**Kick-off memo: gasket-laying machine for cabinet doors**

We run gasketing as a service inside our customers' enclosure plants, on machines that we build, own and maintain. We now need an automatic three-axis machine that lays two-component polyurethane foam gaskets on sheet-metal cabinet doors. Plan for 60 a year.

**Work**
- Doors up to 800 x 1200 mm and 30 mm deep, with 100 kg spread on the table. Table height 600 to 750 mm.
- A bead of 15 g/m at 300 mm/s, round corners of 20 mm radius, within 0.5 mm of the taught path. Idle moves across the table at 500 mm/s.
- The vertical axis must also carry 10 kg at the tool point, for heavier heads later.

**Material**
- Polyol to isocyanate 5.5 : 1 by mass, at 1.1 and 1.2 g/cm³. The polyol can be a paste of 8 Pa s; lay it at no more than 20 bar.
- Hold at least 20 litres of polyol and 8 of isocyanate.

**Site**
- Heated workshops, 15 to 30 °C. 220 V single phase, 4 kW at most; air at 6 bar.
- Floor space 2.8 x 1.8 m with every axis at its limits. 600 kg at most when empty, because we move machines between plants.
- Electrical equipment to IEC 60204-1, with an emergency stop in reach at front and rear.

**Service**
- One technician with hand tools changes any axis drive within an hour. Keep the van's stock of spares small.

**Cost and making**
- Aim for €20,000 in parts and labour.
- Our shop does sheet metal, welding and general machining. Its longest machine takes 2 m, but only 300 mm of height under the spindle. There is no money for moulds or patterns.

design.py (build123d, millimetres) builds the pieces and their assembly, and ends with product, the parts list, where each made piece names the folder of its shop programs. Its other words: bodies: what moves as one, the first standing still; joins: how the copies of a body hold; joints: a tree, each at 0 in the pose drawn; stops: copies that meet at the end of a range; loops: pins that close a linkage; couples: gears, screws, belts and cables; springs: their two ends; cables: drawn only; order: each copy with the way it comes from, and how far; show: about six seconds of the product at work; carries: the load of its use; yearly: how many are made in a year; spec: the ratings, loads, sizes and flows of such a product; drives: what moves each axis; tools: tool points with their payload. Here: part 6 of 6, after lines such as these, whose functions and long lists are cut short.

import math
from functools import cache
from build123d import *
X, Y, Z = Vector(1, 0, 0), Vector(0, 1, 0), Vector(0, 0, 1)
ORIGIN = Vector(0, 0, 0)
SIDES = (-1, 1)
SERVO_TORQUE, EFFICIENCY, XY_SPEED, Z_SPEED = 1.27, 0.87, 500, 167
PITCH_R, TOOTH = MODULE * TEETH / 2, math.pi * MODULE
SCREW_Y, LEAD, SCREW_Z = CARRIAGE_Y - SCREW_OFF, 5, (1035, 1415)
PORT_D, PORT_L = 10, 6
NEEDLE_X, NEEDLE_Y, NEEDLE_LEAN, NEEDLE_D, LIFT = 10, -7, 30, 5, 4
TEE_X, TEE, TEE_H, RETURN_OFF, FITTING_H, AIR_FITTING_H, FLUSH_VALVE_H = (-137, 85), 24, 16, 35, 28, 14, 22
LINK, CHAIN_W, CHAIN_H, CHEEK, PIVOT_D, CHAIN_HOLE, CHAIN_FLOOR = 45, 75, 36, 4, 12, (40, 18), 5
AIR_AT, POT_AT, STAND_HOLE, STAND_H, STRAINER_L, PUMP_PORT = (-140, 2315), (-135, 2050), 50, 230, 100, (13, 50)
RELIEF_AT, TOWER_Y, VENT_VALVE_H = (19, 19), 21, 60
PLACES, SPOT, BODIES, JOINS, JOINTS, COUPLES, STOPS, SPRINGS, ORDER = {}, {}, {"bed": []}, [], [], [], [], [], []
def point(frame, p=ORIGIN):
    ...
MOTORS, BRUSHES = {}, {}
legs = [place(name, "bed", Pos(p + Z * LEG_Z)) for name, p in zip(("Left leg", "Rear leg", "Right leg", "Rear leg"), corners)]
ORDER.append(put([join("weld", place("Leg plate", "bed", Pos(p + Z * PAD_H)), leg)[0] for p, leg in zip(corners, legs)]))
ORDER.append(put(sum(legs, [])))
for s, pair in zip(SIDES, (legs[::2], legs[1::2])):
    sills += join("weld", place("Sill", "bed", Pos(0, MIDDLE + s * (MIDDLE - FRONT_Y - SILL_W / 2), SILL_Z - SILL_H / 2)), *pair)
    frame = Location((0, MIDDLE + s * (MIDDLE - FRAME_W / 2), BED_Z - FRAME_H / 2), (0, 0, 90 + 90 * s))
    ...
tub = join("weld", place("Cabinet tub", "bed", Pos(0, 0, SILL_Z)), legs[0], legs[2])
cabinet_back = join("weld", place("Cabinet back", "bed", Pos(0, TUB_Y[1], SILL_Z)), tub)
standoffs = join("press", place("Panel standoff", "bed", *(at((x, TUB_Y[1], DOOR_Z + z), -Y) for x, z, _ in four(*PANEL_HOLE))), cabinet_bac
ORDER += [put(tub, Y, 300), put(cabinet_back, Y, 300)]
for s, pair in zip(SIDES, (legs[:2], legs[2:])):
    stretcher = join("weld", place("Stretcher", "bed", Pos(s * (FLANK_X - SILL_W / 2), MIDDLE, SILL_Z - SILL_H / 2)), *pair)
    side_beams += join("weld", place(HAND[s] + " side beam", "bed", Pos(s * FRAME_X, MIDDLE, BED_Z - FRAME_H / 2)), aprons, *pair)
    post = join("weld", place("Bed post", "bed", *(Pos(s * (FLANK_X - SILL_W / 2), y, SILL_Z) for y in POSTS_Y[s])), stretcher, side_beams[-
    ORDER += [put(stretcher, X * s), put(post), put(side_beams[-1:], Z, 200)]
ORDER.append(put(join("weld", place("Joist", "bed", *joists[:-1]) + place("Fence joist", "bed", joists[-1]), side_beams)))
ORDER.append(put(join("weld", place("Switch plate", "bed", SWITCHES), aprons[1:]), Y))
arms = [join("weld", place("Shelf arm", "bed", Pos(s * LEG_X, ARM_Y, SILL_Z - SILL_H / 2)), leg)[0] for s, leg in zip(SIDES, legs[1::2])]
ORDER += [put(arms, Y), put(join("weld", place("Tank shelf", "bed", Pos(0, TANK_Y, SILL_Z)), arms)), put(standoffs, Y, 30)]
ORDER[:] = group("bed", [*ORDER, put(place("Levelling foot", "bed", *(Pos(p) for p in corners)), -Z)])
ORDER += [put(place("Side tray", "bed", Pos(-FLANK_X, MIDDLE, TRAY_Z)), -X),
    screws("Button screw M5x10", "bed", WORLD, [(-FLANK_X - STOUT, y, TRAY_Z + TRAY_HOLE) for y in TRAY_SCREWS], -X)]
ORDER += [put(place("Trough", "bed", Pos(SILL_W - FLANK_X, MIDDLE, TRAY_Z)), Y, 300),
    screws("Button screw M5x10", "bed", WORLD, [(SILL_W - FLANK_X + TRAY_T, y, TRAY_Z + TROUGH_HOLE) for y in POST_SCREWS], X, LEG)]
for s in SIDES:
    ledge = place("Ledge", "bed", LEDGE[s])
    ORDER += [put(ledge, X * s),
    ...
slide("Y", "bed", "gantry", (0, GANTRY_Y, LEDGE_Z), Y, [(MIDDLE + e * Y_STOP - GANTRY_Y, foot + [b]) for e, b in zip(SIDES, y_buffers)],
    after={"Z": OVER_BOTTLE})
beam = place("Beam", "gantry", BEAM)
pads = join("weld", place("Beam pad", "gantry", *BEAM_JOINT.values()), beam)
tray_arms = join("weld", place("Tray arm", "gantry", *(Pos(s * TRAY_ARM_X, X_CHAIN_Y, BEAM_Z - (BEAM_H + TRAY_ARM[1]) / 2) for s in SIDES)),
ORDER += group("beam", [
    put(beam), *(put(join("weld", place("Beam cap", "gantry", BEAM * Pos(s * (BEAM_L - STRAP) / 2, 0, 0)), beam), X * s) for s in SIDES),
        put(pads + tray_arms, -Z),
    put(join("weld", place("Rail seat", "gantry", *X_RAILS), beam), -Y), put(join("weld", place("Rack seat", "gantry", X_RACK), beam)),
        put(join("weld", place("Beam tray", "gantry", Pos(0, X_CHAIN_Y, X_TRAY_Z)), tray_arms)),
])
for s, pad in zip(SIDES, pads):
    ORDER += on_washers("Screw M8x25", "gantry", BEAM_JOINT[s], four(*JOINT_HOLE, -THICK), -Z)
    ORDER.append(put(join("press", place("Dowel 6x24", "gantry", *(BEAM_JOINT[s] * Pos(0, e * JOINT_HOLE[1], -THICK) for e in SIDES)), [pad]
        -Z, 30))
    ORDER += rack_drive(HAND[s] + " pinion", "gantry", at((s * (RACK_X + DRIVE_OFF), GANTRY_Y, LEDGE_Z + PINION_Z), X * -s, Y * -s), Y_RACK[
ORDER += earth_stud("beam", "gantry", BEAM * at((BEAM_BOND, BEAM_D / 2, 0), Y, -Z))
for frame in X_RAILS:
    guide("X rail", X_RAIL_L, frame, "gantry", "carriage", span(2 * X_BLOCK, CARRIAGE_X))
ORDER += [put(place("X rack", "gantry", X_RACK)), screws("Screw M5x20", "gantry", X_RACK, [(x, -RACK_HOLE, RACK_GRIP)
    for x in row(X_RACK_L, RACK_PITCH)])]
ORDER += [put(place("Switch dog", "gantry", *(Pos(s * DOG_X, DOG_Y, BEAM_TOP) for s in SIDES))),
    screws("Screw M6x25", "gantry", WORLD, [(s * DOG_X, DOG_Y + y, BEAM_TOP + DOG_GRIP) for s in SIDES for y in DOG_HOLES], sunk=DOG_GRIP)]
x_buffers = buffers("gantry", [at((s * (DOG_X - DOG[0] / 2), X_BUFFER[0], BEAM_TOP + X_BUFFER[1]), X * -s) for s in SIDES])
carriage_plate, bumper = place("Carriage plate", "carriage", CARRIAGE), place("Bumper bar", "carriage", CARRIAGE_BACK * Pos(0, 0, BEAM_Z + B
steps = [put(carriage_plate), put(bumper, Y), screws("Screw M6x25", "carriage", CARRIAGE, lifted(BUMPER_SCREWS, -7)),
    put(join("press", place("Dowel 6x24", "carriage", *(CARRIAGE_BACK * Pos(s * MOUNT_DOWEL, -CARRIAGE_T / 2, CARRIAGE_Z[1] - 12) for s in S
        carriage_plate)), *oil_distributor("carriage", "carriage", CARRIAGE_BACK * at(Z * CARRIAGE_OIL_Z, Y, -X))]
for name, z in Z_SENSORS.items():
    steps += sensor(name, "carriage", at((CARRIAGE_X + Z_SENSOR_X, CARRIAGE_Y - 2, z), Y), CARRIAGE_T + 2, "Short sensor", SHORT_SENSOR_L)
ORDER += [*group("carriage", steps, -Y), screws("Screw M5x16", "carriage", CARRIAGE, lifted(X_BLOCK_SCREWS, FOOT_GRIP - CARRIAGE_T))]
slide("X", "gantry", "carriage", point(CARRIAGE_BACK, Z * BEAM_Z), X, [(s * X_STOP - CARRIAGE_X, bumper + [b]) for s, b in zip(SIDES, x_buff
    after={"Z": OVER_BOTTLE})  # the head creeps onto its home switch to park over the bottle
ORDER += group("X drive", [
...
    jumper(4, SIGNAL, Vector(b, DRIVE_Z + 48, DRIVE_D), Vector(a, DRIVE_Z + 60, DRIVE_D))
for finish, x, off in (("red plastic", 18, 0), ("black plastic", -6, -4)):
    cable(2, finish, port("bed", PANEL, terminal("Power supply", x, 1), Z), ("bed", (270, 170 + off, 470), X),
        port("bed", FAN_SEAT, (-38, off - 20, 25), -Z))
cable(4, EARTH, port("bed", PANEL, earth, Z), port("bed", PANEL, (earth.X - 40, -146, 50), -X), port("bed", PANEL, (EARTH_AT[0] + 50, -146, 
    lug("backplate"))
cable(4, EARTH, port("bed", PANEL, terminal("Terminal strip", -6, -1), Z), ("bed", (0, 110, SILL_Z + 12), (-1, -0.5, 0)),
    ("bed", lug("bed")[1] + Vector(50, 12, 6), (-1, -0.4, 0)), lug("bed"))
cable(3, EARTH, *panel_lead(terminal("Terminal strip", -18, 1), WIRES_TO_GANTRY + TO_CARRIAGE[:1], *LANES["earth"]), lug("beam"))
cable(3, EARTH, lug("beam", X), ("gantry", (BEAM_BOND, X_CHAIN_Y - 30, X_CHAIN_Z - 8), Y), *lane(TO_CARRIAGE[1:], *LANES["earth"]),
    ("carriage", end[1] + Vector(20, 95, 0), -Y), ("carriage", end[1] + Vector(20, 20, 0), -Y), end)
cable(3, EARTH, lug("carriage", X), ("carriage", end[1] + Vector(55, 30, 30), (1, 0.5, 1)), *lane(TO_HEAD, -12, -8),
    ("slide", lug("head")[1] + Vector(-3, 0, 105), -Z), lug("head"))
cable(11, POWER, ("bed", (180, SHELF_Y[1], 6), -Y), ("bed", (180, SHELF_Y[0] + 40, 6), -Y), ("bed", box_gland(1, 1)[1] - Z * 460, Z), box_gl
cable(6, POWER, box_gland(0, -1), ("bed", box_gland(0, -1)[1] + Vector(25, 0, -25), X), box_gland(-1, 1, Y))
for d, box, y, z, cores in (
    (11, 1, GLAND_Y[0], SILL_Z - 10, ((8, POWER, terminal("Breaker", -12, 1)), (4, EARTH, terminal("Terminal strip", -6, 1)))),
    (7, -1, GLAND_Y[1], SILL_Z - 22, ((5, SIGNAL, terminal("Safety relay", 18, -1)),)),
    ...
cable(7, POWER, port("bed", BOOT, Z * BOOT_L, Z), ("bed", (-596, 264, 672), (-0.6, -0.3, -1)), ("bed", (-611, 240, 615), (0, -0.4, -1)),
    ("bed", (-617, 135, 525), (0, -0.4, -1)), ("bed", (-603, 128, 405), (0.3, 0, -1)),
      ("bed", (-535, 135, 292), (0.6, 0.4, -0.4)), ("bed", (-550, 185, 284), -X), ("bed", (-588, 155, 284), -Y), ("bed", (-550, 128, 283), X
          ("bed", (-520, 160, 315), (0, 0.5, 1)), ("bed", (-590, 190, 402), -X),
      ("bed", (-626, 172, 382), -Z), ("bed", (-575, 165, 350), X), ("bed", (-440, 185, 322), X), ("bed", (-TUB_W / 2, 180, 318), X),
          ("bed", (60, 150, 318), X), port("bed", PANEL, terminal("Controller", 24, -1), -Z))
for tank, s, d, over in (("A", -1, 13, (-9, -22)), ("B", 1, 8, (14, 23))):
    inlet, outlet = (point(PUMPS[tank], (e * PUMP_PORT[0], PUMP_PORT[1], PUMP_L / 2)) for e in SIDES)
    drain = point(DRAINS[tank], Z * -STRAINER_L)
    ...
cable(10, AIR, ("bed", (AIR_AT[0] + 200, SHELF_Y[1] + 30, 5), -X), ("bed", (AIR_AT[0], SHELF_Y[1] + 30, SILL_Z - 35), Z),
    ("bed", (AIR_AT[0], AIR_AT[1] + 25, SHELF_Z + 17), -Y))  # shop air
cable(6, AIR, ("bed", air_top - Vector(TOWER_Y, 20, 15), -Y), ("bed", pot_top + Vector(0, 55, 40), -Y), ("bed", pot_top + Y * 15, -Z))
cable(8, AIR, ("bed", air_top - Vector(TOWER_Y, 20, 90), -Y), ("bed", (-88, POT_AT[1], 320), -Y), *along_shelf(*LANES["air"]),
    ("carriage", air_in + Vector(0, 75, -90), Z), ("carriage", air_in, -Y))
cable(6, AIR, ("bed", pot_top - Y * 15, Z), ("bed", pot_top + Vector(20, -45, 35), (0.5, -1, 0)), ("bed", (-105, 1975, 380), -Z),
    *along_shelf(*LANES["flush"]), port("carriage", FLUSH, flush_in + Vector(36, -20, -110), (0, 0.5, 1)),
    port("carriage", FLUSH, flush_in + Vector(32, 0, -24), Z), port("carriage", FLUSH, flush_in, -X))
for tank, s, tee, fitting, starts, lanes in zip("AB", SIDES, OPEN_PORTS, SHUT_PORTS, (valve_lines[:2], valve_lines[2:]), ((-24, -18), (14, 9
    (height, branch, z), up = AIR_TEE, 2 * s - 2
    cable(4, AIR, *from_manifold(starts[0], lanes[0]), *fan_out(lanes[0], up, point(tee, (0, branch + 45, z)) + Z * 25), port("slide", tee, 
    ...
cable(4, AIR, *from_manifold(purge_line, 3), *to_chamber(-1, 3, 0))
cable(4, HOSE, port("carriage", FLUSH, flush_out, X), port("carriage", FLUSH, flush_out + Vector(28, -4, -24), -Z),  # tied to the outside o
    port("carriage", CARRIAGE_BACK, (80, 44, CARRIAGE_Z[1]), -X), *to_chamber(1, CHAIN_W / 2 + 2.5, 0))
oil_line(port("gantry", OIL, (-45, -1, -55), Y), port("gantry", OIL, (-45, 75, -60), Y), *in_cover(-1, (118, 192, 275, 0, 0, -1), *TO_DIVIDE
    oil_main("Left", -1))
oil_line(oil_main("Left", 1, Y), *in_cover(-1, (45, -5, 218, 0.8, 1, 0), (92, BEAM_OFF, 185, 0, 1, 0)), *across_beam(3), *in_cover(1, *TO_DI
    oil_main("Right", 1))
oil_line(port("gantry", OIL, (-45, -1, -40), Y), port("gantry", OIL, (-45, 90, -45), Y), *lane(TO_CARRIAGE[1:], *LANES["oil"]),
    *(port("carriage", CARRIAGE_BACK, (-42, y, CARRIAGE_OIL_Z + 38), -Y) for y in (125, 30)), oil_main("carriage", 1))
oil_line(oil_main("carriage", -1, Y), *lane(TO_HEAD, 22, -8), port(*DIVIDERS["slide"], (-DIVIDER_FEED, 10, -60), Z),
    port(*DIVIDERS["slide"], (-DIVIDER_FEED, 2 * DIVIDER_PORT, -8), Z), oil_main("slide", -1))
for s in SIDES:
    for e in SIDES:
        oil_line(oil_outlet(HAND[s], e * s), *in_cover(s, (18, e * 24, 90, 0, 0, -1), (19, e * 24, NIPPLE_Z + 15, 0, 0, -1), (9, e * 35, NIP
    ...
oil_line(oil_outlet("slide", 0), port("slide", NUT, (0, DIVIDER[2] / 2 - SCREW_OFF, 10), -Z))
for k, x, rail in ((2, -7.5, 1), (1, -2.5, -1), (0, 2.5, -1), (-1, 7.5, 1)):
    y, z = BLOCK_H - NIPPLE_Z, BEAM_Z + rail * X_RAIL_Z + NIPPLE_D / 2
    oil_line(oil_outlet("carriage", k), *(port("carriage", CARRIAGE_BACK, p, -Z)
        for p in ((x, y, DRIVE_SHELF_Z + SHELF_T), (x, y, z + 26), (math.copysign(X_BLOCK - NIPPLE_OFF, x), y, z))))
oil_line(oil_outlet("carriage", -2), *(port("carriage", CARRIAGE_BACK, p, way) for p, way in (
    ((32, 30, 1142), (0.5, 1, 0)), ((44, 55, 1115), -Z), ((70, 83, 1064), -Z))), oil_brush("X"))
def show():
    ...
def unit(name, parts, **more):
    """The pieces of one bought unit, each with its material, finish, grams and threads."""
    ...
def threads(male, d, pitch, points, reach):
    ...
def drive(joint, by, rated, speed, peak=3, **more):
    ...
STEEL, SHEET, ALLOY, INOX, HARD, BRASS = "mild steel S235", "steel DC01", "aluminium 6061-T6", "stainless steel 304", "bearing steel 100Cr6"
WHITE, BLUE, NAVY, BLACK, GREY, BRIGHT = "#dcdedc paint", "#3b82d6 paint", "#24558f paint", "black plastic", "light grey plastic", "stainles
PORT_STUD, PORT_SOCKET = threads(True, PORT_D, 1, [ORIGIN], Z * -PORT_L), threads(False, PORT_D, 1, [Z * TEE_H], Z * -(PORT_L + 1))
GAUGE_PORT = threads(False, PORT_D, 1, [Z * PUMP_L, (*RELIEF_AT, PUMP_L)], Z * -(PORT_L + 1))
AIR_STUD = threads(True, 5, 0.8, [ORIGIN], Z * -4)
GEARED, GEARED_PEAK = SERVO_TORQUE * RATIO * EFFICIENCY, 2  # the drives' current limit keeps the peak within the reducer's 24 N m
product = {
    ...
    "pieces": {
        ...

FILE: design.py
        **unit("tee M10x1", {"Tee": (INOX, BRIGHT, 65, PORT_SOCKET, *(threads(False, PORT_D, 1, [X * (s * TEE / 2)], X * (-s * (PORT_L + 1)))
            for s in SIDES))}),
        **unit("air-operated angle valve M10x1, normally open, 40 bar",
            {"Return valve": (INOX, BRIGHT, 85, PORT_SOCKET, threads(True, PORT_D, 1, [X * (TEE / 2 - RETURN_OFF)], X * -PORT_L))}),
        **{piece: {"bought": f"hose fitting M10x1 for 8 mm hose, {colour}", "material": INOX, "finish": finish, "grams": 22, "threads": PORT_STUD}
            for piece, colour, finish in (
            ("Hose fitting A", "blue", "#4a5cb0 plastic"), ("Hose fitting B", "black", BLACK), ("Lid fitting", "plain", BRIGHT))},
        **unit("push-in fitting M5 for 4 mm tube", {"Air fitting": (INOX, BRIGHT, 5, AIR_STUD)}),
        **unit("push-in run tee M5 for 4 mm tube", {"Air tee": (INOX, BRIGHT, 10, AIR_STUD)}),
        **unit("hose fitting M10x1 for 13 mm hose", {"Wide fitting": (INOX, BRIGHT, 40, PORT_STUD)}),
        **unit("push-in check valve M5 for 4 mm tube, 40 bar", {"Flush valve": (INOX, BRIGHT, 8, AIR_STUD)}),
        **unit("pressure gauge 0-6 bar on an elbow M10x1", {"Gauge": (INOX, BRIGHT, 130, PORT_STUD)}),
        **unit("miniature air regulator with gauge M10x1", {"Tank regulator": (INOX, BRIGHT, 140, PORT_STUD)}),
        **unit("relief valve 3 bar M10x1", {"Relief valve": (INOX, BRIGHT, 40, PORT_STUD)}),
        **unit("relief cartridge 35 bar M10x1, spills to the pump's inlet", {"Pump relief": (INOX, BRIGHT, 40, PORT_STUD)}),
        **unit("3/2 shut-off and vent valve with gauge, M10x1", {"Vent valve": (ALLOY, "aluminium", 90, PORT_STUD)}),
        **unit("capacitive level switch M16x1.5 with lamp, 24 V, 10 bar",
            {"Level switch": ("stainless steel 316", "#17925a plastic", 75, threads(True, 16, 1.5, [ORIGIN], Z * -12))}),
        **unit("ball valve with Y-strainer M16x1.5", {"Strainer": (INOX, BRIGHT, 450, threads(True, 16, 1.5, [ORIGIN], Z * 12))}),
        **unit("pressure sensor 0-40 bar M10x1, 24 V, 4-20 mA", {"Pressure sensor": ("stainless steel 316", BRIGHT, 80, PORT_STUD)}),
        **unit("gear metering pump 1.2 cm3, 40 bar", {"Pump A": ("stainless steel 316", BRIGHT, 1700, GAUGE_PORT),
            "Pump shaft A": ("stainless steel 420", "steel", 95)}),
        **unit("gear metering pump 0.3 cm3, 40 bar", {"Pump B": ("stainless steel 316", BRIGHT, 1700, GAUGE_PORT),
            "Pump shaft B": ("stainless steel 420", "steel", 95)}),
        **unit("gear motor 220 V 90 W 25:1 with thermal cut-out", {"Gearmotor": ("aluminium A380", "#565a66 paint", 4300),
            "Gearmotor shaft": ("steel C45", "steel", 300)}),
        **unit("air filter and desiccant dryer with regulators for 5 and 2 bar",
            {"Air unit": (ALLOY, "aluminium", 1100, threads(False, PORT_D, 1, [(0, s * TOWER_Y, STAND_H) for s in SIDES], Z * -(PORT_L + 1)))}),
        **unit("flush pressure pot 1 l", {"Flush pot": (INOX, BRIGHT, 1200)}),
        **unit("catch bottle 0.6 l", {"Bottle": ("PET", "clear", 45)}),
        **unit("drip tray 166 x 70", {"Drip tray": ("PP", "white plastic", 35)}),
        **unit("cabinet door to be sealed", {"Work panel": (SHEET, "#1f4585 paint", 2200)}, prop=True),
        **unit("foam gasket as laid", {"Bead": ("foam", "#3c5478 plastic", 20)}, prop=True),
    },
    "bodies": BODIES,
    "joins": JOINS,
    "joints": sorted(JOINTS, key=lambda joint: joint["name"] not in CHAINS),
    "stops": STOPS,
    "loops": [{"between": [LINKS[axis][-1][0], chain[-1]], "at": point(LINKS[axis][-1][1], X * LINK), "axis": chain[1].cross(chain[2])}
        for axis, chain in CHAINS.items()],
    "couples": sorted(COUPLES, key=lambda couple: couple["drive"] not in CHAINS),
    "springs": SPRINGS,
    "drives": [
        drive("Y", MOTORS["Left pinion"], 2 * 1000 * GEARED / PITCH_R, XY_SPEED, GEARED_PEAK),
        drive("X", MOTORS["X pinion"], 1000 * GEARED / PITCH_R, XY_SPEED, GEARED_PEAK),
        drive("Z", MOTORS["Z"], 2000 * math.pi * SERVO_TORQUE * EFFICIENCY / LEAD, Z_SPEED, brake=True),
        drive("mixer", MOTORS["mixer"], 0.64, 18000),
        *(drive("valve " + tank, ["Valve cylinder-1", f"Piston-{k}"], 90, 80, peak=1.4) for k, tank in enumerate("AB", 1)),  # 16 mm pistons at 5 bar, 7 at most
        *(drive("pump " + tank, MOTORS["pump " + tank], GEARED, 1200, 1.1) for tank in "AB"),  # limited to what the couplings take
        drive("stirrer", MOTORS["stirrer"], 10, 324, peak=1.5),
    ],
    "tools": [{"on": "Nozzle tube-1", "at": NOZZLE_TIP, "payload_kg": 10}],  # the slide's allowance for a heavier head, hung on the tool point
    "cables": CABLES,
    "order": ORDER,
    "show": show(),
    "carries": [{"on": ["Table-1"], "newtons": 1000}],
    "spec": {
        "size": [1650, 2300, 1900], "grams": 530000, "volts": 220, "watts": 4000,
        "flows": [
            {"of": liquid, "bar": 20, "in": point(HOSE_PORTS[tank][0], Z * (FITTING_H - 2)), "out": NOZZLE_TIP + Z * 2,
                "open": {"valve " + tank: LIFT}, "shut": {"valve " + tank: 0}}
            for tank, liquid in (("A", "polyol"), ("B", "isocyanate"))],
    },
}
